We've got hospitals, railway stations and exhibition halls asking for a robot that patrols indoors on its own and fogs disinfectant as it goes, with cameras on top so that staff can watch the place and spot people running a fever. Plan on 50 a year. It's a mid-priced machine: cost counts, but a site that loses a robot for a week won't buy another.

It has to live in buildings as they are: 800 mm clear doors with 2 m lintels, a lift cabin 1.4 m deep, ramps of 1:12, and corridors 1.6 m wide where it must turn round on the spot. Patrol speed is about 1.5 m/s, and it should run 4.5 hours on a charge from the 48 V, 10 A lithium chargers that the sites already own. Design it for 5 kg of disinfectant on board and an hour of fogging per fill. I want a fine fog, not wet floors. The cameras should sit at standing eye height, turn all the way round without unwinding, and look 40 degrees up and down. It works among the public, so from full speed on the level it has to stop within 1 m, it must not drive down stairs, and the stop functions need to reach PL d. Keep it under 130 kg filled; two people must be able to push it clear even when its battery is flat. A site technician should be able to change the battery with hand tools, without lifting the robot.

We're a small machine builder with a welding bay, ordinary machine tools and two fitters. There's no money for steel moulds, and anything that needs a press line is out.

---

**Turning in a corridor, and keeping the wheels down**

The corridor settles the layout. If I drive at the rear, with the axle where the rear casters now stand, the nose swings about a metre out and the robot needs about 2 m to turn. With the axle near the middle, the farthest point is the fogger's corner, 690 mm behind the axle and 93 mm off centre, so the turning circle is 1.39 m. I take two drive wheels in the middle and two casters at each end.

Six wheels on a rigid frame fail at the foot of a ramp. The casters swivel 395 mm ahead of the axle and 435 mm behind it, so at a 1:12 foot the drive wheels hang by 395/12 x 435/830, or 17 mm, and by 18 when the casters trail outward. Each wheel therefore gets its own sprung arm, 170 mm from pivot to axle, which swings 7 degrees each way: 20 mm. Nothing joins the two arms, so a bump under one wheel leaves the other its load.

The spring, 3 mm wire on a 27 mm mean diameter with 18 coils, gives 2.26 N/mm. Fitted 65 mm short it pushes 147 N, which the arm's 310/170 lever turns into 268 N at the wheel. With some 67 N of wheel and arm, the tyre bears about 335 N. At a ramp's foot that falls to about 200 N.

Filled, the robot should weigh 107 kg. A 1:12 ramp asks 87 N, and 2% rolling drag another 21 N. Two hub motors of 7 N m on wheels of 110 mm radius give 127 N, which is enough but not generous. At the ramp's foot that pull needs a friction of about 0.45, as its reaction through the arm takes a further 58 N off each tyre. I prefer gearless hub motors to geared ones beside the wheel: they leave the space between the arms to the battery. The wheel hangs outside its arm on a 20 mm C45 axle, bored 13 mm for the motor cable and the brake and encoder cable. At 485 N with the arm at its upper stop, 34 mm out from the arm, bending is about 26 MPa.

A spring-applied 15 N m brake sits inside each stator. Together they pull 273 N, or 2.5 m/s2, so the robot brakes from 1.5 m/s in 0.44 m. I allow 0.8 m in all, which leaves a quarter of a second for sensing and switching. The low scanner's field reaches 1.1 m ahead, and two sensors that look down at the floor see a stair edge 1.05 m ahead.

**A frame under a body that can't be moulded**

The base is two 30 x 40 x 2 mm steel rails with cross members, welded. Half the filled weight put at mid-span between the casters gives 525 x 830/4 = 109 N m, or 37 MPa. A bent aluminium deck carries the electronics, and a tower of 25 mm tube stands over it to hold the mast and the fogger.

The body panels are large, and 50 sets a year never repay steel moulds. Laid-up glass fibre would work, but two fitters would spend their weeks sanding. I choose vacuum-formed ABS, 3 mm, trimmed on a router. That asks for draft and round edges: the flanks lean 6 degrees and the edges are rounded. Smaller covers with pockets and lugs are printed in resin and painted. Most brackets are laser-cut and bent; the wheels, their arms and the head's drives are machined, and so are small turned pieces such as bosses.

The battery is the heaviest unit, so it lies low, strapped to a tray that is a drawer. Take off the skirt (four screws and a plug) and the rear bumper carrier (two M8), undo two M8 more, unplug the battery, and the tray slides out under the tail with the robot on its wheels. The pack stores 48 V x 30 Ah = 1,440 Wh. By the units' ratings, driving and sensing take about 210 W and fogging 150 W more. Fogging 60% of the time, the robot averages 300 W and lasts 4.8 hours; fogging without pause, 4 hours.

**Fog without a compressor**

An air-blast nozzle makes a fine spray, but it needs a compressor, which would be loud in a ward and a heavy load on a pack that can spare 320 W in all over 4.5 hours. Pressure nozzles wet the floor. I use six ultrasonic discs at 1.7 MHz in a welded polypropylene chamber. They work under a shallow layer, so one float switch stops the pump at 45 mm over them, and another stops the discs at 30. The blower's air rises through a standpipe that ends 39 mm above the high level, crosses the chamber, passes a baffle and leaves by a nozzle aimed rearward and 24 degrees up. If the high float sticks, an overflow lets the liquid out before it can reach the standpipe's top and the blower. On the floor that liquid would make people slip, so it drips into a 0.2-litre bottle taped to the fogger's left side. The bottle is of PVC, as tape doesn't hold on polypropylene. The bottle's own float stops the pump at 0.06 litres; until someone empties it, the robot reports an empty tank.

The filler cap is at the back, at 848 mm, where a caretaker can pour. It feeds the tank through a check valve. The tank stands higher than the filler, so pouring stops at about 2.5 litres; the last litre goes in under the tank's lid.

**A head that stays where it is put**

Pan and tilt each have the same drive: a 0.6 N m stepper and a 60:1 worm. A belt drive would be quieter, but it lets the head drop when a stop cuts the power, so each axis would need a brake. The worm's lead angle is 4.1 degrees, below the usual friction angle at rest. At 45% efficiency the stall torque would be 0.6 x 60 x 0.45 = 16 N m; I limit the motor's current so that tilt peaks at 10 N m, and rate tilt at 8 N m at 30 degrees/s and pan at 4 N m at 60 degrees/s. The tilting cameras, taken as 2 kg at 50 mm off the axis, ask 1 N m.

Each shaft runs in two 25 mm bore bearings. The pan pair stands 61 mm apart, and a 100 N pull at the tilt axis loads the upper one with about 250 N, a small part of its rating. The same pull puts only 4 MPa on the 90 x 3 mm aluminium column: its bore is set by cables, not strength. Ten cable ways lead up it, pan passes its leads through a slip ring, and tilt passes them through its hollow shaft.

Computer, converters, servo drivers, safety relay, scanners, cameras, casters, pump and tank are bought. Deck cables are tied to two rails on the tower. Nose, tail and skirt each unplug at one connector, with slack to draw the shell back first.

Assembly runs upward: frame, casters, wheel arms, deck and its units, tower, cowl, mast, head. Then come the shells, the fogger on four M6 bolts, and last the battery, the rear bumper carrier and the skirt.

**Check against the brief**

- Doors: met. Width is about 670 mm in 800; height is 1.62 m, and about 1.68 m with the head fully tilted, under 2 m.
- Lift: met, 1,240 mm long in a 1.4 m cabin.
- Corridor: met, 1.39 m in 1.6 m.
- Ramp: met, as drawn, on force (127 N against 108 N) and on wheel travel (20 mm against 18). The pull with a larger pack's weight and the tyres' grip at the foot are still to be checked. At the crest the drive wheels take some 940 of the 1,050 N, so the casters steady the body very little there: how far it pitches, there and in a hard stop, is to be worked out, then tested.
- Speed: met, 130 rpm gives 1.5 m/s.
- Run time: missed when it fogs without a pause, else to be tested. The estimated draw gives 4.8 hours with a new pack when it fogs 60% of the time, but 4 without a pause, and ageing will take more. An aged pack must still give 360 x 4.5/48 = 34 Ah, so it needs a larger one, which must grow in length, on a new tray.
- Charging: met on current, as the inlet takes 10 A at up to 58 V; the chargers' plug and end voltage are to be checked against the pack.
- Liquid: missed on volume. The carrying parts are rated for 5 kg, but tank and chamber hold about 4.4 litres. The tank must hold 0.6 litres more and lie low enough to fill through the cap, which takes a new basket.
- An hour's fog: missed through the cap, else to be tested. At an estimated 2.5 l/h, a fill through the cap gives some 53 minutes, as the tank's switch stops the pump with 0.3 litres left; a full tank gives about 1.3 hours.
- Fine fog, dry floors: to be tested. The buyer has yet to name the disinfectant; what people nearby would breathe must then be worked out against its exposure limit.
- Cameras: met. The tilt axis is at 1.54 m, pan is endless, tilt is 45 degrees each way where 40 are asked.
- Spotting a fever: a thermal camera is fitted; its accuracy is to be tested.
- Patrolling on its own: to be tested.
- Stopping within 1 m: 0.8 m by sum, if the floor gives the braked wheels a friction of 0.41; to be tested. Down a ramp it comes to about 1 m.
- Stairs: to be tested, forwards and in reverse. In reverse the robot is held to 0.2 m/s, from which it stops in about 60 mm. The skirt's two floor sensors report only to the computer, which won't surely stop it at an edge. So the skirt also has two drop sensors wired to the safety relay, which meet the floor 0.4 m behind the rear bumper.
- PL d: scanner and relay are rated for it; the whole chain is to be validated. The drop sensors, encoders and brakes carry no rating, so each stop function's level must first be worked out by ISO 13849-1. In reverse the fogger's back leads the rear bumper by about 125 mm and would touch someone first: it needs its own contact strip, wired to the relay.
- Mass: met, 107 kg filled, by estimate, which leaves 23 kg below the limit of 130 for the changes below.
- Pushing it when flat: met, at about 21 N on the level and 108 N up a ramp; a held button opens both brakes from separate cells. Charged, these last some 45 minutes (24 V x 1.2 Ah against 38 W).
- Battery change: met as drawn, by undoing four M4 and four M8 screws and the tray's M5 nuts, with the wheels on the floor; the longer pack and the anti-roll bar must leave the drawer its way out.
- Volume: not shown. Fifty a year is about one a week, and the two fitters' hours for each are still to be added up.
- Tooling: met; nothing needs a steel mould or a press line. Laser cutting, vacuum forming, printing and gear hobbing have to be bought in.
- Cost: not costed; bought parts, outside work and labour must be priced before release.
- Out of use for under a week: not shown. Repair times and a list of spares have to be drawn up.

The weak spot is sideways steadiness. The drive wheels take some 60% of the weight, which leaves little on the casters. I estimate that one lifts on a cross slope of 5 degrees, or at a steady pull of about 30 N at the head, and the body then leans on its springs. More preload would improve grip and make this worse. It could topple onto someone, so the arms need an anti-roll bar, which costs grip over bumps; the pull and slope that then tip it must be tested.

I have still to draw four changes into the model that follows, and all four hold up its release. To be worked out are the larger pack's cells, cables and tray, the tank's shape and place with its basket, the fogger's contact strip, and the anti-roll bar's stiffness and its way past the battery.

design.py (build123d, millimetres) builds the pieces and their assembly, and ends with product, the parts list, where each made piece names the folder of its shop programs. Its other words: bodies: what moves as one, the first standing still; joins: how the copies of a body hold; joints: a tree, each at 0 in the pose drawn; stops: copies that meet at the end of a range; loops: pins that close a linkage; couples: gears, screws, belts and cables; rolls: how it runs on the floor; springs: their two ends; cables: drawn only; order: each copy with the way it comes from, and how far; show: about six seconds of the product at work; along: threaded on before the wire is fixed; carries: the load of its use; yearly: how many are made in a year; spec: the ratings, loads, sizes and flows of such a product; drives: what moves each axis; tools: tool points with their payload. Part 1 of 7:

FILE: design.py
"""Disinfection spraying patrol robot: x forward, y left, z up, from the floor midway between the drive wheels."""
from functools import cache
from itertools import count
from math import acos, asin, atan, copysign, cos, degrees, hypot, pi, radians, sin, tan

from build123d import *

SIDES = (-1, 1)  # right, left
WALL = 3  # formed panels and printed covers
SEAM_GAP = 1
BOND = 0.1  # glue line
EDGE_BREAK = 0.3  # milled on the cut edges that a hand meets; they are drawn square
SEAT = 0.02  # interference of a bearing's outer ring, N7
PITCH = {3: 0.5, 4: 0.7, 5: 0.8, 6: 1, 8: 1.25, 12: 1.5, 20: 1, 22: 1.5}
CLEAR = {3: 3.4, 4: 4.5, 5: 5.5, 6: 6.6, 8: 9}
CLINCH_HOLE, STUD_HOLE, INSERT_HOLE = {4: 5.4, 5: 6.4, 6: 8.7}, 5, 5
STANDOFF_HOLE = {3: 4.2, 4: 7.1}
PILOT = {2.9: 2.3, 3.5: 2.9}  # tapping screws in plastics
GLAND_HOLE, GLAND_BUSH = 12.4, 14  # M12 glands and bulkhead fittings
LOW = (Align.CENTER, Align.CENTER, Align.MIN)
HIGH = (Align.CENTER, Align.CENTER, Align.MAX)
FLIP = Rot(180, 0, 0)

# Body lines
LEAN, TAPER, HOOD_FALL, TAIL_LEAN, NOSE_LEAN, SEAM_LEAN, BAND_LEAN = 6, 1.6, 24, 24, 23, 27, 2.5
WAIST_Y, WAIST_Z, SEAM_X, HOOD_Z = 318, 200, -130, 683
TAIL_X, TAIL_Z = -512, 265
EDGE_R, NOSE_R, TAIL_R = 18, 70, 55
NOSE_X, NOSE_LOW, NOSE_KNEE = 533, 175, 220
SLOT_X, SLOT_LOW, SLOT_HIGH = 472, 262, 298
RECESS, TAIL_DROP, TAIL_LOW, TAIL_END = 12, 16, 262, -12  # the dark rear shell lies behind the white frames
TAIL_NOTCH = (-226, 172)
FRAME_DEPTH, FRAME_BEVEL, FIN_X, FIN_Z, FIN_R = 60, 8.5, -434, 843, 35
LINER_TIP = 32  # the fin liner's floor ends square this far ahead of the tail
FOOT_X, FOOT_Z, SKIRT_TOP = -185, 125, 268
FRAME_EDGE = [(-500, 812), (-294, 727, 150), (-11, 533, 35), (-149, SKIRT_TOP, 35)]
SKIRT_X, SKIRT_LOW, SKIRT_TUCK, SKIRT_DRAW, SKIRT_BAND, SKIRT_R = -547, 105, 140, 8, (178, 222), 70
SKIRT_HEM = [(-420, SKIRT_LOW - 2), (-325, 129), (-325, 140), (FOOT_X + 20, 140)]
SCOOP_W, SCOOP_DEPTH = 240, 7
SILL_LOW, SILL_STEP, SILL_END, SILL_X, SILL_TUCK = 102, (325, 127), 150, 533, 8
SILL_WINDOW = (452, 150)
COWL_TOP, COWL_X, COWL_BACK, COWL_LEAN, COWL_R, COWL_EDGE = 790, 205, -238, 27, 45, 14
ARCH_TOP, ARCH_LOW, ARCH_HALF, ARCH_LEAN, ARCH_R = 251, 127, 82, 29.5, 45
BUMPER_Z, BUMPER_H, BUMPER_OUT, BUMPER_ENDS = 199, 34, 16, (-385, 368)
LAMP_Z, LAMP_W, LAMP_WRAP, LENS_T = 527, 96, 46, 4
HEAD_LENS = [(282, 501), (296, 471), (373, 427), (387, 404), (500, 338), (500, 392)]
HEAD_WINDOW = (338, 462, 76, 12, -28)  # x, z, length, width, slope
TAIL_WINDOW = (600, 78, 110, 14)  # z, ahead of the tail, length, width
LOUVRE_Z, LOUVRE_PITCH, LOUVRE_COUNT, LOUVRE_H, LOUVRE_W, LOUVRE_DEPTH = 396, 19, 6, 8, 84, 34
SPEAKER_AT, GRILLE_D, GRILLE_PITCH, GRILLE_SLOT, GRILLE_SLOPE = (-96, 525), 88, 14, 6, -34
SONAR_NOSE, SONAR_FLANK, SONAR_TAIL = [(192, 316), (392, 316)], [(-402, 323), (-207, 338)], (208, 327)
SONAR_PITCH, SONAR_D = 26, 16
SONAR_FRONT = (90, 330)
CLIFF_AT, SKIRT_DRAIN_Z, REAR_DROP_AT = (262, 141), 138, (195, 159)
SILL_SENSOR_AT = (465, 245)
PORT_W, PORT_TOP, PORT_DEPTH = 270, 316, 16
PORT_X = {"Blue socket": (-108, -68, 108), "Isolator": (-22,), "Black socket": (24,), "Green socket": (68,)}
NOSE_SCREWS, SKIRT_SCREWS, FOOT_SCREW = [(0, 290), (223, 211)], [(-199, 235), (-287, 161)], (-173, 155)
ARCH_SCREWS = [(-122, 148), (122, 148)]
BLOCKS_AT, BLOCK = [(-190, 702), (-50, 612), (-74, 352)], 24
STOP_BUTTON, LIT_BUTTONS, BUTTON_D = (-192, 152), [(-200, -84), (-200, -114)], 16
RELEASE_AT, GUARD = (-196, 20), (36, 100, 20)
GUARD_LAND = 1.5  # the guard's slopes end on an upright edge
BAR_X, BAR_L, BAR_T, FAIRING_H = (-33, 116), 160, 22, 44
FOAM_T, FOAM_GAP = 5, 3.5  # foam gaskets, free and fitted
SEAL_W, SEAL_T, SEAL_SQUEEZE, SEAL_X, DAM_X = 12, 8, 3, (-215, 100), (-235, -172, -145)

# Mast
MAST_X, MAST_HALF, MAST_R = -12, 158, 80
MAST_SEAM, BAND_LOW, BAND_HIGH, CAMERA_Z = -53, 990, 1099, 1049
LIP_X, LIP_R, LIP_CHAMFER, LOWER_LIP, UPPER_LIP = 230, 140, 12, 824, (922, 968)
THROAT = [(MAST_SEAM + 4, MAST_HALF), (42, 72)]
LIDAR_X, LIDAR_Z, LIDAR_D, LIDAR_H = 127, 838, 103, 72
TONGUE_HALF, TONGUE_T, TONGUE_SLOT, LIDAR_LEAD_Z = 35, 5, 9, 856  # the lidar's bracket
DIAMOND_D, DIAMOND_RELIEF = 3.92, (1.4, 3)  # the second of the lidar's two pins
CAP_EDGE, CAP_TOP, CAP_IN = 1118, 1140, 22
NECK_HALF, NECK_R, COLLAR_Z, COLLAR_OUT, NECK_TOP = 97, 33, 1332, 6, 1383
NECK_SCREW_Y, NECK_SCREW_Z = 42, (1156, 1317)
DOME_Z, DOME_SCREW_R, DOME_D, DOME_L = 1268, 45, 126, 132
BEZEL_D, BEZEL_HOLE = 76, 68

# Pan-tilt head
BASE_Z, BASE_T, BASE_HALF, PILLAR_AT = 1385, 15, 80, 68
PEDESTAL_D, PEDESTAL_TOP = (128, 118), 1459
TILT_X, TILT_Z, HEAD_X, HEAD_HALF, HEAD_LOW, HEAD_TOP = 16, 1540, (-88, 72), 82, 1464, 1600
POD_Y, POD_HALF, THERMAL_X, ZOOM_X = (85, 164), 51, (-92, 53), (-56, 121)
SHIELD_X, SHIELD_Z, SHIELD_FALL, SHIELD_SCREW_X = (-108, 130), 71, 3, (-26, 89)
SHIELD_T, SHIELD_HALF, SHIELD_LIP = 2, 41, 13
VISOR_X = 157

# Mist module
MIST_BACK, MIST_FRONT, MIST_HALF, MIST_TOP, MIST_DRAFT, MIST_R = -690, -480, 139, 912, 1.2, 24
MIST_BROW, MIST_CHIN, MIST_TOE, MIST_UNDER = 790, 545, (-476, 358), 36
MIST_EDGE, MIST_LEG, INLET_Z, INLET = -597, 490, 448, (150, 56)
BODY_RIM, BODY_LOW = -612, 478
NOZZLE_Z, NOZZLE = 861, (116, 28)
FILLER_AT, FILLER_LEAN, FILLER_D = (-541, 848), 38, 40
MIST_SWITCH, MIST_KNOB = (-504, 527), (-532, 529)
TANK_X, TANK_Z, TANK_H, TANK_LOW, TANK_HIGH = -418, 658, 245, (96, 136), (110, 158)
ANTENNA_AT = (-384, -258, 690)

# Frames
RAIL_X, RAIL_Y, RAIL_W, RAIL_H, RAIL_LOW, TUBE_WALL = (-485, 445), 140, 30, 40, 113, 2
RAIL_TOP, CROSS_X, POST_X, POST_W, TOWER_W = RAIL_LOW + RAIL_H, 310, (-150, 140), 30, 25
BAR, TOP_BAR_T, FOOT_BAR_T, TOWER_BOLT_X = (340, 36), 8, 5, (-112, -5, 102)
DECK_Z, DECK_T, DECK_X, APRON_DEPTH, APRON_LOW = 320, 3, (-320, 400), 18, 135
APRON_REAR, APRON_FRONT = (-320, -160), (-140, 260)
TOWER_Z, TOWER_T = DECK_Z + DECK_T + FOOT_BAR_T, 5
TOWER_TOP = COWL_TOP - WALL - TOWER_T
TAIL_ARM_Z, TAIL_PLATE, TAIL_PLATE_T = (440, 660), (320, 300), 6
CASTER_PLATE_W, CASTER_PLATE_T, BELLY_T, BELLY_HOLES = 115, 8, 2, (440, 220)
CARRIER_T, CARRIER, PIN_Y, PIN_HOLE, PIN_SHOULDER = 3, (120, 320), 100, 7, 6
BATTERY, BATTERY_X, STRAP_X, STRAP_SCREW_Y, STRAP_GAP = (450, 190, 120), 60, (-70, 190), 110, 3.2
# The battery's tray is a drawer: with the skirt and the rear carrier off, it slides out under the tail
TRAY_T, TRAY_HALF, TRAY_END, TRAY_BOLT_AT, TRAY_PIN_Y, BATTERY_PLUG_X = 3, 123, -492, (-479, 70), 108, -385
TRAY_TOP = RAIL_LOW + TRAY_T
SCANNER_X, SCANNER_Z, SCANNER_W, SCANNER_SCREW_Y = 450, 213, 80, 62
LOOM_Z, LOOM_L, LOOM_W, LOOM_T = 398, 500, 32, 2

# Running gear
WHEEL_R, WHEEL_Y, RIM_R, COVER_SCREW_R = 110, 220, 90, 84
CASTERS = [(-435, -168, 30), (-435, 168, 30), (395, -95, -20), (395, 95, -20)]  # x, y, heading
CASTER_R, CASTER_TRAIL, CASTER_H, CASTER_HOLES = 37.5, 28, 105, (73, 45)
PIVOT_X, PIVOT_Z, ARM_Y, ARM_T, SWING = -170, 133, 198, 30, 7  # a wheel drops 20 mm; the foot of a 1:12 ramp asks 18
BUFFER_X, BUFFER_D, BUFFER_L, PIN_SEAT = -100, 20, 25, 20
CAP_SCREW_X, CAP_T, AXLE_D, AXLE_FLATS, AXLE_BORE, CARRIER_SEAT = 19, 12, 20, 17, 13, 22
CAP_NIP = 0.1  # the axle stands so far out of its slot: the cap grips it, then seats on the arm and can't crush it
DAMPER_Y, DAMPER_LOW, DAMPER_L, BOSS_D = 219, 116, 180, 20
SPRING_D, SPRING_WIRE, SPRING_COILS, SPRING_FREE, SPRING_AT = 30, 3, 18, 200, (22, 157)
BRAKE_SCREW_R, ENCODER_SCREW_R, BRAKE_SHIM, END_SHIM, SLIDING_SEAT = 38, 41, 0.5, 0.6, 14.98
WHEEL_LEADS = [(7, -2.6), (4.5, 3.75)]  # motor, and brake with encoder: diameter and place in the axle

# Mast and head inside
FLANGE_D, FLANGE_T, FLANGE_PCD, COLUMN_D, RING_T = 160, 12, 130, 90, 5
TOP_PLATE_Z, TOP_PLATE_T, SPINE_T, SPINE_Z, ENTRY_D, ENTRY_WAYS = 1222, 10, 5, (1144, 1328), 70, 10
CAMERA_R, CAMERA_BRACKET_T = 116, 2
WORM_D, WORM_TEETH, WORM_MODULE, WORM_H, WORM_L, BACKLASH = 14, 60, 1, 27, 20, 0.12
WORM_Y, WORM_LEAD = -(WORM_D + WORM_TEETH * WORM_MODULE) / 2, degrees(atan(WORM_MODULE / WORM_D))
SHAFT_D, SHAFT_FLAT, HUB_R, SET_Z, MOTOR_X, MOTOR_L, NEMA_17 = 25, 11.7, 18, 11, -48, 48, 31
MOTOR_WALL, WORM_POST, WORM_POST_HALF, BEARING_PLATE_T, COUPLING_D, COUPLING_X = 6, (20, 27), 12, 2, 15, (-44, -28)
HUB_BORE, WHEEL_FACE = SHAFT_D / 2 + 0.01, (WORM_H - 5, WORM_H + 5)
PAN_BEARING_Z, FLOOR_Z, FLOOR_T, CHEEK_Y, CHEEK_T, TILT_END = 1446, 1466, 10, 62, 12, 76
TILT_RANGE, STOP_R, STOP_PIN_D, COLLAR_R, TILT_BUFFER_D, TILT_BUFFER_L = 45, 30, 6, 21, 12, 16
SLIP_DROP, SLIP_T, POD_PLATE_T, HOME_R = 43, 3, 3, 23.5

# Mist module inside
BRACKET_T, BRACKET_HALF, BRACKET_Z, BASKET_T, SLEEVE_D = 2.5, 85, (470, 630), 2.5, 10
CHASSIS_T, CHASSIS_HALF, SHELF_Z, SHELF_X = 2, 100, 590, -655
CHAMBER_X, CHAMBER, CHAMBER_FLOOR_T, RIM_T, LID_T, DUCT_X, DUCT_D, MOUTH_X, MOUTH_GAP = -565, (142, 140, 128), 5, 12, 8, -601, 36, -642, 2
LID_Z, BLOWER_X, BLOWER_MOUTH, BLOWER_TOP, PUMP_Z = SHELF_Z + CHAMBER[2], -512, (26, 48), 49, 430
BLOWER_Z = SHELF_Z - CHASSIS_T - FOAM_GAP - BLOWER_TOP
STANDPIPE_X, STANDPIPE_D, PIPE_X, PIPE_Y, PIPE_D, PIPE_WALL, OVERFLOW_LEAN, OVERFLOW_L = -519, 40, -586, (66, 156), 16, 1.8, -45, 70
CATCH_AT, CATCH, CATCH_FLOAT = (-521, 567), (54, 114, 43), (-35, -27, 21)  # the overflow's bottle, and the outer end of its float switch
DRAIN_H, LOW_LEVEL, HIGH_LEVEL, OVERFLOW_H, STANDPIPE_H = 16, 56, 71, 94, 110  # above the chamber's underside; the discs lie at 26
HOSE_BORE, HOSE_D, TANK_WALL, OUTLET_H, STRAP_H, ANTENNA_ARM_T = 10, 14, 1.5, 200, 65, 6
FILL_H, FILL_BEND, FILL_HOLE, FILL_BORE, FILL_VALVE_THREAD = 96, 3 * HOSE_D, 25, 7.5, 7  # the filler's way into the tank

# Electrics: each bought unit on the deck has a size, a row of sockets, and its places (x, y, turn)
UNITS = {
    "Computer": ((200, 150, 62), 12, [(10, 0, 180)]),
    "Servo driver": ((130, 76, 34), 6, [(-30, -215, 0), (-30, 215, 180)]),
    "Converter 24 V": ((110, 74, 32), 2, [(-250, 0, 0)]),
    "Converter 12 V": ((110, 74, 32), 5, [(-250, -88, 180)]),
    "Converter 5 V": ((110, 74, 32), 2, [(-250, 88, 0)]),
    "Network switch": ((208, 70, 28), 13, [(175, 215, 180)]),
    "Radio router": ((100, 70, 28), 3, [(115, -215, 0)]),
    "Inertial sensor": ((46, 46, 22), 1, [(165, 0, 90)]),
    "Audio amplifier": ((60, 40, 24), 3, [(158, 79, 90)]),
    "Contactor": ((60, 46, 62), 4, [(-143, -72, 90)]),
    "Fuse box": ((110, 70, 36), 10, [(-143, 55, 90)]),
    "Charge relay": ((70, 56, 30), 2, [(235, 130, 0), (330, 130, 0)]),
    "Safety relay": ((126, 46, 62), 18, [(277, -120, 180)]),
    "Brake release": ((90, 50, 60), 5, [(240, -212, 0)]),
    "Shell plug": ((60, 26, 30), 8, [(378, -62, -90), (-270, 142, 0), (-270, -142, 180)]),  # nose, tail, skirt
}
EAR, EAR_T, LEDGE_W, LEDGE_H = 10, 2, 14, 12
FAN, FAN_AT, FAN_PITCH = (80, 25), (-245, 222), 71.5
ENCODER_SIZE, ENCODER_AT, BATTERY_PLUG_SIZE, JUNCTION = (46, 42, 20), (-57, -28), (82, 36, 18), (100, 26, 14)
DROP_SIZE, DROP_Y, DROP_DIP, DROP_TAB = (30, 22, 30), 140, 14, (56, 32)
DECK_HOLES = [(-135, -215), (-135, 215), (376, 0)]
GROMMET_D, BOARD_T, BOARD_POST, CONTACT_T, CONTACT_BUSH, LUG_T, ISOLATOR_D = 30, 2, 12, 6, (8, 1.5), 0.8, 22
POWER_BOARD, POWER_BOARD_X, HEAD_BOARD, HEAD_BOARD_Z = (150, 100), 275, (100, 66), 1272
POWER_PLUGS = {"supply": (-56, 38), "mist": (-32, 38), "head": (-14, 38), "fans": (0, 38), "brakes": (14, 38), "lamps": (28, 38), "red bars": (42, 38), "blue bars": (56, 38),
               "host": (-53, -43), "5 V": (-37, -43), "nose": (-24, -43), "tail": (-9, -43), "skirt": (6, -43), "sill": (21, -43), "stop": (38, -43), "start": (54, -43),
               "release": (64, 6), "status": (64, -18)}
HEAD_PLUGS = {"supply": (-30, -27), "bus": (-12, -27), "pan motor": (30, 27), "tilt motor": (12, 27), "pan sense": (-9, 27), "tilt sense": (-30, 27)}


def sind(a):
    return sin(radians(a))


def cosd(a):
    return cos(radians(a))


def tand(a):
    return tan(radians(a))


def facing(x, z, angle):
    """The plane across the robot through x, z whose normal is turned from straight up toward the front by angle."""
    return Plane((x, 0, z), x_dir=(0, 1 if angle > 0 else -1, 0), z_dir=(sind(angle), 0, cosd(angle)))


def leaning(origin, normal):
    """A plane along the robot, with its x level and forward."""
    level = Vector(0, 0, 1).cross(Vector(normal))
    return Plane(origin, x_dir=level if level.X > 0 else -level, z_dir=normal)


def opposite(plane):
    """The same plane on the other side of the robot."""
    o, x, n = plane.origin, plane.x_dir, plane.z_dir
    return Plane((o.X, -o.Y, o.Z), x_dir=(x.X, -x.Y, x.Z), z_dir=(n.X, -n.Y, n.Z))


def meet(plane, x=None, y=None, z=None, depth=0):
    """The point at that depth under the plane that has the two coordinates given."""
    known, n = Vector(x or 0, y or 0, z or 0), plane.z_dir
    free = Vector(x is None, y is None, z is None)
    return known + free * ((n.dot(plane.origin - known) - depth) / n.dot(free))


def seat(plane, x=None, y=None, z=None, depth=0, side=-1):
    """A place on the plane, z pointing outward; side 1 mirrors it to the left."""
    there = Plane(meet(plane, x, y, z, depth), x_dir=plane.x_dir, z_dir=plane.z_dir)
    return (there if side < 0 else opposite(there)).location


def aim(at, way, x_dir=None):
    return Plane(at, x_dir=x_dir, z_dir=way).location


def grid(dx, dy, z=0):
    return [Pos(sx * dx / 2, sy * dy / 2, z) for sx in SIDES for sy in SIDES]


def ring(r, count, z=0, start=0):
    return [Rot(0, 0, start + 360 * k / count) * Pos(r, 0, z) for k in range(count)]


SEAM_AXIS = Axis((SEAM_X, -WAIST_Y, WAIST_Z), (tand(SEAM_LEAN), tand(LEAN), 1))
FLANK = leaning(SEAM_AXIS.position, (0, -cosd(LEAN), sind(LEAN)))  # the right flank ahead of the seam
HAUNCH = leaning(SEAM_AXIS.position, FLANK.z_dir.rotate(Axis((0, 0, 0), SEAM_AXIS.direction), -TAPER))  # and behind it
TAIL_SIDE, COWL_SIDE = HAUNCH.offset(-RECESS), HAUNCH.offset(-FRAME_DEPTH - 2)
HOOD = facing(0, HOOD_Z, HOOD_FALL)
TAIL = facing(TAIL_X, TAIL_Z, TAIL_LEAN - 90)
NOSE_BAND = facing(NOSE_X, NOSE_KNEE, 90 - BAND_LEAN)
NOSE = facing(NOSE_X, NOSE_KNEE, 90 - NOSE_LEAN)
TAIL_BAND = facing(SKIRT_X, SKIRT_BAND[1], BAND_LEAN - 90)
LEDGE = facing(SKIRT_X, SKIRT_BAND[1], -57)
SKIRT_CHIN = facing(meet(TAIL_BAND, y=0, z=SKIRT_BAND[0]).X, SKIRT_BAND[0], -110)
SILL_SIDE = leaning(meet(FLANK, x=0, z=NOSE_LOW, depth=1), (0, -cosd(SILL_TUCK), -sind(SILL_TUCK)))
SILL_FRONT = facing(SILL_X, NOSE_LOW, 90 + NOSE_LEAN)
COWL_FRONT = facing(COWL_X, COWL_TOP, 90 - COWL_LEAN)
COWL_RIM = HOOD.offset(FOAM_GAP - TAIL_DROP)
MIST_SIDE = leaning((MIST_BACK + 30, -MIST_HALF, 0), (-sind(MIST_DRAFT), -cosd(MIST_DRAFT), 0))
BODY_SIDE = leaning((BODY_RIM, 3.5 - MIST_HALF, 0), (sind(MIST_DRAFT), -cosd(MIST_DRAFT), 0))
BROW = facing(MIST_BACK, MIST_BROW, -66)
UNDERSIDE = facing(*MIST_TOE, MIST_UNDER - 180)
FILLER = facing(*FILLER_AT, FILLER_LEAN)
HUMP_FRONT = facing(MIST_FRONT - 3, 740, 87)
BESIDE = Plane.XZ.offset(WAIST_Y + 20)  # the right side's openings are cut from here

# Where things sit; z points out of the face that each one seats on
ORIGIN, MAST = Location(), Pos(MAST_X, 0, 0)
TILT = MAST * Pos(TILT_X, 0, TILT_Z)
DECK_TOP = DECK_Z + DECK_T

NOSE_SONARS = [seat(FLANK, x=x, z=z, side=s) for s in SIDES for x, z in SONAR_NOSE] + [seat(NOSE, y=s * SONAR_FRONT[0], z=SONAR_FRONT[1]) for s in SIDES]
TAIL_SONARS = [seat(TAIL_SIDE, x=x, z=z, side=s) for s in SIDES for x, z in SONAR_FLANK] + [seat(TAIL, y=s * SONAR_TAIL[0], z=SONAR_TAIL[1]) for s in SIDES]
NOSE_FIXINGS = [seat(FLANK, x=x, z=z, side=s) for s in SIDES for x, z in NOSE_SCREWS]
SKIRT_FIXINGS = [seat(HAUNCH, x=x, z=z, side=s) for s in SIDES for x, z in SKIRT_SCREWS]
SKIRT_PINS, NOSE_PINS = ([seat(band, y=s * PIN_Y, z=BUMPER_Z) for s in SIDES] for band in (TAIL_BAND, NOSE_BAND))
FOOT_FIXINGS = [seat(HAUNCH, x=FOOT_SCREW[0], z=FOOT_SCREW[1], side=s) for s in SIDES]
ARCH_FIXINGS = [seat(FLANK, x=x, z=z, side=s) for s in SIDES for x, z in ARCH_SCREWS]
ARCH_SCREW_SEATS = [p * Pos(0, 0, 1) for p in ARCH_FIXINGS]
ARCHES = [Rot(0, 0, 90 + 90 * s) * seat(FLANK, x=0, z=ARCH_LOW) for s in SIDES]
UNDER_PANEL = Pos(0, 0, -APRON_DEPTH - DECK_T)
DECK_STUDS = [p * UNDER_PANEL for p in NOSE_FIXINGS + SKIRT_FIXINGS + FOOT_FIXINGS + ARCH_FIXINGS]
CARRIER_PINS = [p * Pos(0, 0, -APRON_DEPTH - CARRIER_T) for p in SKIRT_PINS + NOSE_PINS]
CARRIER_PINS += [aim((CROSS_X - RAIL_W / 2 + CARRIER_T, s * TRAY_PIN_Y, RAIL_LOW + RAIL_H / 2), (-1, 0, 0)) for s in SIDES]
BLOCK_SEATS = [seat(TAIL_SIDE, x=x, z=z, side=s) * Rot(0, 0, s * SEAM_LEAN) for s in SIDES for x, z in BLOCKS_AT]
BLOCK_SCREWS = [p * Pos(0, 0, -WALL) * FLIP for p in BLOCK_SEATS]
INSIDE = Pos(0, 0, -WALL - BOND) * FLIP
PIN_SOCKETS = [p * INSIDE for p in SKIRT_PINS + NOSE_PINS]
JUNCTIONS = [p * INSIDE for p in (seat(NOSE, y=0, z=395), seat(TAIL, y=0, z=372), seat(HAUNCH, x=-400, z=238))]
REAR_DROP_SEATS = [seat(SKIRT_CHIN, y=s * REAR_DROP_AT[0], z=REAR_DROP_AT[1]) for s in SIDES]
REAR_DROPS = [p * INSIDE for p in REAR_DROP_SEATS]
LEAD_CLIPS = [seat(wall, x=x, z=385, side=s) * INSIDE for wall, x in ((FLANK, 350), (TAIL_SIDE, -330)) for s in SIDES]
BUMPER_LEADS = [seat(HAUNCH, x=BUMPER_ENDS[0] - 12, z=BUMPER_Z), seat(FLANK, x=BUMPER_ENDS[1] + 12, z=BUMPER_Z)]
SPEAKERS = [seat(TAIL_SIDE, x=SPEAKER_AT[0], z=SPEAKER_AT[1], side=s) * INSIDE for s in SIDES]
HEAD_LAMPS = [seat(FLANK, x=HEAD_WINDOW[0], z=HEAD_WINDOW[1], side=s) * Rot(0, 0, -s * HEAD_WINDOW[4]) * INSIDE for s in SIDES]
TAIL_LAMPS = [seat(TAIL_SIDE, x=meet(TAIL, y=0, z=TAIL_WINDOW[0]).X + TAIL_WINDOW[1], z=TAIL_WINDOW[0], side=s) * Rot(0, 0, s * (TAIL_LEAN - 90)) * INSIDE for s in SIDES]
BAR_SEATS = [seat(COWL_SIDE, x=x, z=meet(HOOD, x=x, y=0).Z + 16, side=s) * Rot(0, 0, s * HOOD_FALL) for x in BAR_X for s in SIDES]
FAIRINGS = [BAR_SEATS[0], BAR_SEATS[1] * Pos(0, 0, BAR_T) * FLIP]
BAY, BAY_H = seat(TAIL, y=0, z=PORT_TOP), (PORT_TOP - SKIRT_TOP) / cosd(TAIL_LEAN) - 8
SOCKET_PLACES = {name: [Pos(x, -BAY_H / 2, -PORT_DEPTH) for x in xs] for name, xs in PORT_X.items()}
SOCKETS = {name: [BAY * p for p in places] for name, places in SOCKET_PLACES.items()}
ISOLATOR = SOCKETS.pop("Isolator")[0]
SOCKET_NUTS = [p * Pos(0, 0, -2.5) * FLIP for places in SOCKETS.values() for p in places]
BAY_EAR_Y, BAY_EAR_T = PORT_W / 2 + 16, 5
BAY_HOLES = [Pos(s * BAY_EAR_Y, y, -WALL - TAIL_PLATE_T - BAY_EAR_T) * FLIP for s in SIDES for y in (-8, 10 - BAY_H)]
BAY_SCREWS = [BAY * p for p in BAY_HOLES]
STOP_SEATS = [Pos(STOP_BUTTON[0], s * STOP_BUTTON[1], COWL_TOP) for s in SIDES]
LIT_SEATS = [Pos(x, y, COWL_TOP) for x, y in LIT_BUTTONS]
RELEASE_SEAT = Pos(*RELEASE_AT, COWL_TOP)
SILL_SENSORS = [Pos(SILL_SENSOR_AT[0], s * SILL_SENSOR_AT[1], SILL_LOW) * FLIP for s in SIDES]
COWL_FIXINGS = [MAST * p for p in grid(190, 200, COWL_TOP)]
SILL_FIXINGS = [Pos(CASTERS[2][0], 0, SILL_LOW) * p * FLIP for p in grid(80, 364)]
SILL_WING_FIXINGS = [seat(SILL_SIDE, x=SILL_END + 35, z=152, side=s) * Rot(0, 0, 90 + 90 * s) for s in SIDES]
CONTACT_SEATS, CONTACT_HOLES = [seat(SILL_FRONT, y=s * 60, z=134) for s in SIDES], [Pos(s * 22, 0) for s in SIDES]
CONTACT_BUSHES = [c * p * FLIP for c in CONTACT_SEATS for p in CONTACT_HOLES]
RING_LUGS = [p * Pos(0, 0, WALL + CONTACT_BUSH[1]) for p in CONTACT_BUSHES[::2]]
CONTACT_SCREWS = [p * Pos(0, 0, WALL + CONTACT_BUSH[1] + LUG_T * (k % 2 == 0)) for k, p in enumerate(CONTACT_BUSHES)]

CARRIERS = [Pos(meet(band, y=0, z=RAIL_TOP, depth=APRON_DEPTH).X, 0, RAIL_TOP) * Rot(0, 0, turn) for band, turn in ((TAIL_BAND, 180), (NOSE_BAND, 0))]
TOWER_BOLTS = [Pos(x, s * RAIL_Y, TOWER_Z) for s in SIDES for x in TOWER_BOLT_X]
CASTER_BOLTS = [Pos(x, y, CASTER_H - 3) * p * FLIP for x, y, heading in CASTERS for p in grid(*CASTER_HOLES)]
FORKS = [Pos(x, y, 0) * Rot(0, 0, heading) for x, y, heading in CASTERS]
ROLLERS = [f * Pos(-CASTER_TRAIL, 0, CASTER_R) * Rot(-90, 0, 0) for f in FORKS]
TRAY = Pos(BATTERY_X, 0, RAIL_LOW)
TRAY_BOLTS = [Pos(TRAY_BOLT_AT[0], s * TRAY_BOLT_AT[1], TRAY_TOP) for s in SIDES]
BATTERY_PLUG = Pos(BATTERY_PLUG_X, 0, TRAY_TOP) * Rot(0, 0, 90)
TRAY_NUTS = [Pos(x, s * STRAP_SCREW_Y, TRAY_TOP + 2) for x in STRAP_X for s in SIDES] + [BATTERY_PLUG * Pos(s * (BATTERY_PLUG_SIZE[0] / 2 - 20), BATTERY_PLUG_SIZE[1] / 2 + 8, 2) for s in SIDES]
TRAY_STUDS = [p * Pos(0, 0, -2 - TRAY_T) for p in TRAY_NUTS]
CARRIER_BOSSES = [Pos(CASTERS[0][0], s * RAIL_Y, RAIL_TOP) for s in SIDES]
CARRIER_BOLTS = [p * Pos(0, 0, CARRIER_T) for p in CARRIER_BOSSES]
SCANNER_FEET = [Pos(SCANNER_X, s * SCANNER_SCREW_Y, RAIL_TOP + CARRIER_T + 2) for s in SIDES]
FRAME_NUTS = [p * Pos(0, 0, -2 - CARRIER_T) * FLIP for p in SCANNER_FEET]
SCANNER, SCANNER_HOLES = Pos(SCANNER_X, 0, SCANNER_Z), [Pos(x, y) * FLIP for x in (-25, 25) for y in (-25, 25)]
SCANNER_SCREWS = [SCANNER * p * Pos(0, 0, 2) for p in SCANNER_HOLES]
TAIL_PLATE_SEAT = seat(TAIL, y=0, z=sum(TAIL_ARM_Z) / 2, depth=WALL + TAIL_PLATE_T)


def outboard(x, y, z):
    """A place on each side, z pointing away from the robot."""
    return [aim((x, s * y, z), (0, s, 0), (1, 0, 0)) for s in SIDES]


def each(frames, places):
    return [f * p for f in frames for p in places]


def ear_holes(size):
    """One hole in each ear of a small unit, two of a large one."""
    length, width, height = size
    return [Pos(s * (length + EAR) / 2, y, EAR_T) for s in SIDES for y in ((14 - width / 2, width / 2 - 14) if length > 128 else (0,))]


HUBS, ARM_OUT = outboard(0, WHEEL_Y, WHEEL_R), ARM_Y + ARM_T / 2
ARMS = [aim((PIVOT_X, s * ARM_Y, PIVOT_Z), (0, -1, 0), (1, 0, 0)) for s in SIDES]
RAIL_FACE, BOSS_FACE = RAIL_Y + RAIL_W / 2, ARM_Y - ARM_T / 2 - 2
PIVOTS, BUFFERS = outboard(PIVOT_X, BOSS_FACE, PIVOT_Z), outboard(BUFFER_X, BOSS_FACE, PIVOT_Z)
PIN_L = ARM_T + 4.2
PIVOT_BOLTS = each(PIVOTS, [Pos(0, 0, PIN_L + 5)])
BUSHES = each(PIVOTS, [Pos(0, 0, 2) * FLIP, Pos(0, 0, ARM_T + 2)])
AXLE_CAPS = [Pos(0, s * ARM_Y, WHEEL_R - AXLE_D / 2 - CAP_T) for s in SIDES]
CAP_BOLTS = each(AXLE_CAPS, [Pos(s * CAP_SCREW_X, 0) * FLIP for s in SIDES])
DAMPERS = [Pos(POST_X[1], s * DAMPER_Y, DAMPER_LOW) for s in SIDES]
LOWER_EYES, UPPER_EYES = (outboard(POST_X[1], ARM_OUT, z) for z in (DAMPER_LOW, DAMPER_LOW + DAMPER_L))
COVER_HOLES, BRAKE_HOLES, ENCODER_HOLE = ring(COVER_SCREW_R, 6, start=20), ring(BRAKE_SCREW_R, 3), Pos(-ENCODER_SCREW_R, 0)
COVER_SCREWS, COIL_SCREWS = each(HUBS, [p * Pos(0, 0, 52.5) for p in COVER_HOLES]), each(HUBS, [p * Pos(0, 0, 36) for p in BRAKE_HOLES])
DISC_SCREWS, ENCODER_SCREWS = each(HUBS, [p * Pos(0, 0, 7) * FLIP for p in BRAKE_HOLES]), each(HUBS, [ENCODER_HOLE * Pos(0, 0, 38)])
BRAKE_SHIMS = each(HUBS, [p * Pos(0, 0, 31 - BRAKE_SHIM) for p in BRAKE_HOLES])

UNIT_PLACES = {name: [Pos(x, y, DECK_TOP) * Rot(0, 0, turn) for x, y, turn in spots] for name, (size, sockets, spots) in UNITS.items()}
FANS, FAN_HOLES = [Pos(FAN_AT[0], s * FAN_AT[1], DECK_TOP) for s in SIDES], grid(FAN_PITCH, FAN_PITCH, FAN[1])[::3]
DROP_SENSORS = [aim((DECK_X[1], s * DROP_Y, DECK_Z - DECK_T), (cosd(DROP_DIP), 0, -sind(DROP_DIP)), (0, 1, 0)) * Pos(0, -DROP_TAB[1] / 2 - 2, 2 * DECK_T) for s in SIDES]
UNIT_SCREWS = [p for name, places in UNIT_PLACES.items() for p in each(places, ear_holes(UNITS[name][0]))] + each(DROP_SENSORS, ear_holes(DROP_SIZE))
FAN_SCREWS = each(FANS, FAN_HOLES)
DECK_NUTS = [p * Pos(0, 0, -t - DECK_T) * FLIP for places, t in ((UNIT_SCREWS, EAR_T), (FAN_SCREWS, FAN[1])) for p in places]
LOOM_Y = RAIL_Y + TOWER_W / 2
LOOM_RAILS = [Pos(sum(POST_X) / 2, s * LOOM_Y, LOOM_Z) * Rot(0, 0, 90 - 90 * s) for s in SIDES]
BOARDS = [Pos(POWER_BOARD_X, 0, DECK_Z + BOARD_POST), MAST * aim((WALL - NECK_HALF + BOARD_POST, 0, HEAD_BOARD_Z), (1, 0, 0), (0, 1, 0))]
BOARD_HOLES = [grid(w - 10, h - 10) for w, h in (POWER_BOARD, HEAD_BOARD)]
BOARD_POSTS = [b * p * Pos(0, 0, -BOARD_POST) for b, holes in zip(BOARDS, BOARD_HOLES) for p in holes]
BOARD_SCREWS = [p * Pos(0, 0, BOARD_POST + BOARD_T) for p in BOARD_POSTS]

FLANGE_HOLES = ring(FLANGE_PCD / 2, 6, start=30)
MAST_BOLTS = [MAST * Pos(0, 0, TOWER_TOP) * p * FLIP for p in FLANGE_HOLES]
FOOT_SCREWS = grid(124, 286, BAND_LOW + RING_T)
BEZEL_SEATS = [Rot(0, 0, 90 * k) * aim((MAST_HALF - 1, 0, CAMERA_Z), (1, 0, 0), (0, 1, 0)) for k in range(4)]
CAMERA_FEET = ring(CAMERA_R, 4, BAND_LOW + RING_T)
CAMERA_FOOT_HOLES, CAMERA_HOLES = [Pos(-22, s * 13, CAMERA_BRACKET_T) for s in SIDES], [Pos(s * 14, s * 14) * FLIP for s in SIDES]
CAMERA_SEAT = aim((0, 0, CAMERA_Z - BAND_LOW - RING_T), (1, 0, 0), (0, 1, 0))
CAMERAS = [MAST * f * CAMERA_SEAT for f in CAMERA_FEET]
CAMERA_FOOT_SCREWS, CAMERA_SCREWS = each([MAST * f for f in CAMERA_FEET], CAMERA_FOOT_HOLES), each(CAMERAS, [p * Pos(0, 0, CAMERA_BRACKET_T) for p in CAMERA_HOLES])
LIDAR, LIDAR_PINS = Pos(LIDAR_X, 0, LIDAR_Z), ring(44.5, 2)
LIDAR_DOWELS, LIDAR_SCREW = each([LIDAR * Pos(0, 0, -TONGUE_T)], LIDAR_PINS), LIDAR * Pos(0, 0, -TONGUE_T) * FLIP
LIDAR_LEAD = aim((COLUMN_D / 2 + TONGUE_T, 0, LIDAR_LEAD_Z), (1, 0, 0))
CABLE_ENTRIES, ENTRY_HOLES = [MAST * Pos(0, 0, TOWER_TOP) * FLIP, MAST * Pos(0, 0, TOP_PLATE_Z + TOP_PLATE_T)], ring(22, ENTRY_WAYS)
NECK_SIDE_SCREWS = outboard(0, NECK_HALF, TOP_PLATE_Z + TOP_PLATE_T / 2)
NECK_REAR_SCREWS = [aim((-NECK_HALF, s * NECK_SCREW_Y, z), (-1, 0, 0)) for z in NECK_SCREW_Z for s in SIDES]
DOME_SEAT, DOME_HOLES = aim((NECK_HALF, 0, DOME_Z), (1, 0, 0), (0, 1, 0)), ring(DOME_SCREW_R, 3, start=90)
DOME_SCREWS = [MAST * DOME_SEAT * p * Pos(0, 0, -WALL) * FLIP for p in DOME_HOLES]
PILLARS = grid(2 * PILLAR_AT, 2 * PILLAR_AT)
PILLAR_FEET = [MAST * p * Pos(0, 0, TOP_PLATE_Z) * FLIP for p in PILLARS]
BASE_BOLTS = [MAST * p * Pos(0, 0, BASE_Z + BASE_T + 2 * (p.position.X > 0)) for p in PILLARS]

# Pan and tilt share one worm drive, laid out on a plate at z = 0 with the wheel's axis on z
DRIVES = [MAST * Pos(0, 0, BASE_Z) * FLIP, TILT * aim((0, CHEEK_Y, 0), (0, -1, 0), (1, 0, 0))]
CHEEKS = [TILT * aim((0, -CHEEK_Y, 0), (0, 1, 0), (-1, 0, 0)), DRIVES[1]]
WORM_AXIS = aim((0, WORM_Y, WORM_H), (1, 0, 0), (0, 1, 0))
WORMS = each(DRIVES, [WORM_AXIS])
DRIVE_SCREW_AT, DRIVE_DOWEL_AT, HOME_SCREW = [Pos(s * 14, WORM_Y - 7) for s in SIDES], [Pos(s * 14, WORM_Y + 10) for s in SIDES], Pos(0, 37)
MOTOR_HOLES = grid(NEMA_17, NEMA_17, MOTOR_X)  # NEMA 17 face
MOTOR_SCREWS, DRIVE_SCREWS = each(WORMS, [p * Pos(0, 0, MOTOR_WALL) for p in MOTOR_HOLES]), each(DRIVES, [p * Pos(0, 0, 8) for p in DRIVE_SCREW_AT])
DRIVE_DOWELS, HOME_SCREWS = each(DRIVES, [p * Pos(0, 0, -5) for p in DRIVE_DOWEL_AT]), each(DRIVES, [HOME_SCREW * Pos(0, 0, 3)])
COUPLING_SETS = [aim((-r, 0, z), (-1, 0, 0)) * Pos(0, 0, 5) for r, z in ((2, COUPLING_X[0] + 4), (2.5, COUPLING_X[1] - 4))]  # on the motor's flat, and on the worm
WORM_SET_SCREWS, BEARING_PLATE_HOLES = each(WORMS, COUPLING_SETS), [Pos(0, s * 14) for s in SIDES]
BEARING_PLATES = each(WORMS, [Pos(0, 0, WORM_POST[1])])
BEARING_PLATE_SCREWS = each(BEARING_PLATES, [p * Pos(0, 0, BEARING_PLATE_T) for p in BEARING_PLATE_HOLES])
HUB_SET = aim((SHAFT_FLAT, 0, SET_Z), (1, 0, 0))
COLLAR = CHEEKS[0] * Rot(0, 0, 180)
HUB_SET_SCREWS = each([*DRIVES, COLLAR], [HUB_SET * Pos(0, 0, 6)])
STOP_PIN = aim((0, -SHAFT_D / 2 - 0.5, SET_Z), (0, -1, 0))
STOP_ANGLE = TILT_RANGE + degrees(asin((STOP_PIN_D + TILT_BUFFER_D) / 2 / STOP_R))
TILT_STOP_AT = [Rot(0, 0, s * STOP_ANGLE) * Pos(0, STOP_R) for s in SIDES]
PEDESTAL_HOLES = ring(56, 3, start=75)
SLIP_FOOT_AT, SLIP_HOLES = [Pos(57, s * 8) for s in SIDES], [Pos(s * 17, 0) for s in SIDES]
FLOOR_HOLES = grid(44, 16)
CHEEK_SCREW_AT, CHEEK_DOWEL_AT = (each([Pos(TILT_X, 0)], grid(pitch, 2 * CHEEK_Y + CHEEK_T)) for pitch in (74, 54))
ENCODER_SEAT = Pos(*ENCODER_AT, FLOOR_T) * Rot(0, 0, 90)
ENCODER_HOLES = each([ENCODER_SEAT], ear_holes(ENCODER_SIZE))
HEAD_COVER_SCREWS = [aim((x, s * 36, FLOOR_Z + FLOOR_T / 2), (x, 0, 0)) for x in HEAD_X for s in SIDES]
POD_HUBS, POD_HUB_HOLES = [TILT * p for p in outboard(0, TILT_END, 0)], ring(8.75, 3)
POD_HUB_SCREWS = each(POD_HUBS, [p * Pos(0, 0, POD_Y[0] + POD_PLATE_T - TILT_END) for p in POD_HUB_HOLES])
PODS = [(-1, THERMAL_X, 30), (1, ZOOM_X, 100)]  # side, ends, length of the camera
POD_MID = sum(POD_Y) / 2
POD_CAMERAS = [Pos(x[1] - 9 - length / 2, s * POD_MID, 0) for s, x, length in PODS]
POD_CAMERA_SCREWS = [aim((c.position.X + dx, s * POD_Y[0], dx), (0, -s, 0)) for (s, x, length), c in zip(PODS, POD_CAMERAS) for dx in (-10, 10)]
POD_SCREWS = [Pos(at, s * POD_MID, -POD_HALF) * FLIP for s, x, length in PODS for at in (x[0] + 22, x[1] - 22)]
POD_WINDOWS = [aim((x[1] - 2, s * POD_MID, 0), (1, 0, 0)) for s, x, length in PODS]
SHIELD = Pos(0, POD_MID + 1, SHIELD_Z) * Rot(0, SHIELD_FALL, 0)
SHIELD_HOLES = [Pos(x, 0) for x in SHIELD_SCREW_X]

MIST_BOLT_SEATS = [seat(TAIL, y=s * (BRACKET_HALF + 19), z=z) for z in (BRACKET_Z[0] + 25, BRACKET_Z[1] - 25) for s in SIDES]
MIST_BODY_BOLTS = [aim((MIST_FRONT, s * 66, z), (1, 0, 0)) for z in (496, 562) for s in SIDES]
TAIL_LEADS = [seat(TAIL, y=-185, z=z) for z in (620, 655)]  # mist module, antenna
MIST_LEADS = [aim((MIST_FRONT, s * 110, 560), (1, 0, 0), (0, 0, 1)) for s in SIDES]  # supply, feed tube
MIST_SHELL_FIXINGS = [seat(UNDERSIDE, x=-508, y=s * 70) for s in SIDES]
MIST_SIDE_FIXINGS = [seat(MIST_SIDE, x=MIST_EDGE - 6, z=740, side=s) for s in SIDES]
SWITCH_SEAT, KNOB_SEAT = (seat(BODY_SIDE, x=x, z=z) for x, z in (MIST_SWITCH, MIST_KNOB))
CHASSIS_X = MIST_FRONT - WALL
BLOWER, PUMP = (aim((CHASSIS_X - CHASSIS_T, 0, z), (-1, 0, 0), (0, -1, 0)) for z in (BLOWER_Z, PUMP_Z))
FOG_DRIVER, FOG_DRIVER_SIZE = Pos(-618, 0, SHELF_Z - CHASSIS_T) * FLIP, (70, 100, 28)
BLOWER_HOLES, PUMP_HOLES = [Pos(s * 38, s * 36) * FLIP for s in SIDES], [Pos(s * 24, 0) * FLIP for s in SIDES]
FOG_DRIVER_HOLES = [Pos(-26, s * 36) * FLIP for s in SIDES]
CHASSIS_SCREWS = [p * Pos(0, 0, CHASSIS_T) for p in each([BLOWER], BLOWER_HOLES) + each([PUMP], PUMP_HOLES) + each([FOG_DRIVER], FOG_DRIVER_HOLES)]
CHAMBER_SEAT, LID_SEAT = Pos(CHAMBER_X, 0, SHELF_Z), Pos(CHAMBER_X, 0, LID_Z)
CHAMBER_FEET = [Pos(x, s * y, CHAMBER_FLOOR_T) for x, y in ((-80, 58), (-56, 77)) for s in SIDES]  # all within reach once the mist shell is off
LID_HOLES = grid(110, CHAMBER[1] + 8, LID_T)
FLOAT_AT, FITTINGS_AT = [Pos(26, s * 46, LID_T) for s in SIDES], [Pos(-14, s * 46, LID_T) for s in SIDES]
FLOATS, (FEED, LID_GLAND) = each([LID_SEAT], FLOAT_AT), each([LID_SEAT], FITTINGS_AT)
ATOMISER_AT, ATOMISER_HOLES = Pos(-14, 0, CHAMBER_FLOOR_T), [Pos(0, s * 55, 18) for s in SIDES]
PIPE_AT = [aim((PIPE_X - CHAMBER_X, PIPE_Y[0], z), (0, 1, 0), (1, 0, 0)) for z in (DRAIN_H, OVERFLOW_H)]
ATOMISER, *PIPES = each([CHAMBER_SEAT], [ATOMISER_AT, *PIPE_AT])
DRAIN, ELBOW = (p * Pos(0, 0, PIPE_Y[1] - PIPE_Y[0]) * Rot(0, 0, turn) for p, turn in zip(PIPES, (0, OVERFLOW_LEAN)))
SPOUT = aim((0, 0, 8), (0, 1, 0), (1, 0, 0))  # points down from the valve and the elbow

OVERFLOW, DUCKBILL = ELBOW * SPOUT, ELBOW * SPOUT * Pos(0, 0, OVERFLOW_L)
CATCH_SEAT = seat(BODY_SIDE, x=CATCH_AT[0], z=CATCH_AT[1], side=1) * Rot(0, 0, 180)  # x back, y up, z outward

UPRIGHT = Rot(0, -90, 0)
POSTS = [(x, s * RAIL_Y) for s in SIDES for x in POST_X]
DECK_GROMMETS = [Pos(x, y, DECK_TOP) for x, y in DECK_HOLES]
BEZELS, DOME = [MAST * p for p in BEZEL_SEATS], MAST * DOME_SEAT
WINDOWS = [TILT * p for p in POD_WINDOWS] + [DOME * Pos(0, 0, DOME_L - 2)]
PAN, SLIP_SEAT, FLOOR = DRIVES[0], DRIVES[0] * Pos(0, 0, SLIP_DROP + SLIP_T), MAST * Pos(0, 0, FLOOR_Z)
SHAFT_BEARINGS = [PAN * Pos(0, 0, -7), MAST * Pos(0, 0, PAN_BEARING_Z), DRIVES[1] * Pos(0, 0, -7), CHEEKS[0] * Pos(0, 0, -7)]
MOTORS, TILT_SEALS = each(WORMS, [Pos(0, 0, MOTOR_X)]), each(CHEEKS[::-1], [Pos(0, 0, -CHEEK_T)])
PEDESTAL_SCREWS, SLIP_FOOT_SCREWS = each([PAN], PEDESTAL_HOLES), each([PAN * Pos(0, 0, SLIP_T)], SLIP_FOOT_AT)
SLIP_SCREWS, FLOOR_SCREWS = each([SLIP_SEAT * Pos(0, 0, 2.4)], SLIP_HOLES), each([FLOOR * Pos(0, 0, FLOOR_T)], FLOOR_HOLES)
CHEEK_SCREWS, CHEEK_DOWELS = [FLOOR * p * FLIP for p in CHEEK_SCREW_AT], each([FLOOR * Pos(0, 0, FLOOR_T - 6)], CHEEK_DOWEL_AT)
SHIELD_SCREWS = each([TILT * SHIELD * Pos(0, 0, SHIELD_T)], SHIELD_HOLES)
BRACKET_BOLTS, BRACKET_NUTS = each(MIST_BOLT_SEATS, [Pos(0, 0, BRACKET_T)]), each(MIST_BODY_BOLTS, [Pos(0, 0, BRACKET_T)])
MODULE_BOLTS, CHASSIS_NUTS = (each(places, [Pos(0, 0, -WALL - CHASSIS_T) * FLIP]) for places in (MIST_BODY_BOLTS, MIST_SHELL_FIXINGS))
CHAMBER_SCREWS, LID_SCREWS, ATOMISER_SCREWS = each([CHAMBER_SEAT], CHAMBER_FEET), each([LID_SEAT], LID_HOLES), each([ATOMISER], ATOMISER_HOLES)
CHASSIS_NUTS += each(CHAMBER_SCREWS, [Pos(0, 0, -CHAMBER_FLOOR_T - CHASSIS_T) * FLIP])
LID_INSERTS, ATOMISER_POSTS = each(LID_SCREWS, [Pos(0, 0, -LID_T)]), each(ATOMISER_SCREWS, [Pos(0, 0, -18)])
BEHIND_PANEL = Pos(0, 0, -WALL) * FLIP
PANEL_NUTS = each([*STOP_SEATS, *LIT_SEATS, RELEASE_SEAT, SWITCH_SEAT], [BEHIND_PANEL])
TANK, (TANK_FLARE, TANK_SIDE_FLARE) = Pos(TANK_X, 0, TANK_Z), [(high - low) / 2 / TANK_H for low, high in zip(TANK_LOW, TANK_HIGH)]
TANK_OUTLET, STRAINER = aim((-TANK_LOW[0] / 2 - TANK_FLARE * OUTLET_H, 30, OUTLET_H), (-1, 0, -TANK_FLARE), (0, 1, 0)), TANK * Pos(-15, 30, TANK_WALL)
TANK_SWITCH = aim((-20, TANK_LOW[1] / 2 + TANK_SIDE_FLARE * 26, 26), (0, 1, -TANK_SIDE_FLARE), (1, 0, 0))
TANK_INLET = aim((-TANK_LOW[0] / 2 - TANK_FLARE * FILL_H, 0, FILL_H), (-1, 0, -TANK_FLARE), (0, 1, 0))
FILL = TANK * TANK_INLET
FILL_VALVE, FILL_GROMMET = FILL * Pos(0, 0, -GLAND_BUSH) * FLIP, seat(HUMP_FRONT, y=0, z=TANK_Z + FILL_H)
HOSE_CLIPS = [FILL * Pos(0, 0, 6), FILLER.location * Pos(0, 0, -31), OVERFLOW * Pos(0, 0, 17), DUCKBILL * Pos(0, 0, -9)]
GLAND_NUTS = [p * Pos(0, 0, -t) * FLIP for places, t in ((TAIL_LEADS, WALL), ((FEED, LID_GLAND), LID_T), (MIST_LEADS[:1], WALL), (each([TANK], [TANK_OUTLET, TANK_SWITCH, TANK_INLET]), TANK_WALL)) for p in places]


# Features that many pieces share

def outline(points):
    """A polygon; a third number rounds that corner."""
    with BuildSketch() as sketch:
        area = sum(a[0] * b[1] - a[1] * b[0] for a, b in zip(points, [*points[1:], points[0]]))
        Polygon(*[tuple(p[:2]) for p in (points if area > 0 else points[::-1])], align=None)
        for p in points:
            if len(p) > 2 and p[2]:
                fillet(sketch.vertices().sort_by_distance((p[0], p[1], 0))[0], p[2])
    return sketch.sketch


def pad(w, h, r=0, at=(0, 0), angle=0):
    """A rectangle, a rounded rectangle or, with r half its height, a slot."""
    with BuildSketch() as sketch:
        with Locations(at):
            if 2 * r >= h:
                SlotOverall(w, h, rotation=angle)
            elif r:
                RectangleRounded(w, h, r, rotation=angle)
            else:
                Rectangle(w, h, rotation=angle)
    return sketch.sketch


def spin(profile, mode=Mode.ADD):
    """Revolves (radius, z) points about z."""
    revolve(Plane.XZ * outline(profile), Axis.Z, mode=mode)


def turned(*profile):
    with BuildPart() as part:
        spin(profile)
    return part.part


def block(x, y, z, mode=Mode.ADD):
    """A box between the limits given for each axis."""
    with Locations((sum(x) / 2, sum(y) / 2, sum(z) / 2)):
        Box(abs(x[1] - x[0]), abs(y[1] - y[0]), abs(z[1] - z[0]), mode=mode)


def drill(places, d, depth, above=0):
    """Holes down from each place, begun a little above it on a curved face."""
    with Locations(*[p * Pos(0, 0, above) for p in places]):
        Cylinder(d / 2, depth + above, align=HIGH, mode=Mode.SUBTRACT)


def tap(places, d, depth):
    """Blind threads, with the core hole three pitches deeper."""
    drill(places, d, depth)
    drill(places, round(d - PITCH[d], 1), depth + 3 * PITCH[d])


def boss(places, d, height):
    with Locations(*places):
        Cylinder(d / 2, height, align=LOW)


def trim(*planes, inset=0):
    """Takes away what lies outside the planes."""
    for plane in planes:
        split(bisect_by=plane.offset(-inset), keep=Keep.BOTTOM)


def route(cuts):
    """Trims a formed panel; each cut is a plane, a sketch on it and a depth."""
    for plane, sketch, depth in cuts:
        extrude(plane * sketch, -depth, mode=Mode.SUBTRACT)


def lying_on(part, *planes, inset=0):
    """The edges that lie in all the planes."""
    return [e for e in part.edges() if all(abs(p.to_local_coords(e @ t).Z + inset) < 0.01 for p in planes for t in (0.1, 0.9))]


def side_view(plane, points):
    """Points (x, z, radius) of a flank in its own coordinates."""
    return [(*tuple(plane.to_local_coords(meet(plane, x=p[0], z=p[1])))[:2], *p[2:]) for p in points]


def laid_on(plane, shape):
    """A shape in the coordinates of that plane."""
    with BuildPart() as part:
        add(plane.location.inverse() * shape)
    return part.part


def both_sides(cuts):
    return [*cuts, *[(opposite(plane), mirror_y(sketch), depth) for plane, sketch, depth in cuts]]


def mirror_y(sketch):
    with BuildSketch() as other:
        add(sketch)
        mirror(about=Plane.XZ, mode=Mode.REPLACE)
    return other.sketch


def rounded_solid(planes, radius, inset):
    """The solid inside the planes, with all its edges rounded."""
    with BuildPart() as solid:
        Box(3000, 3000, 3000)
        trim(*planes, inset=radius)
        offset(amount=radius - inset, kind=Kind.ARC)
    return solid.part
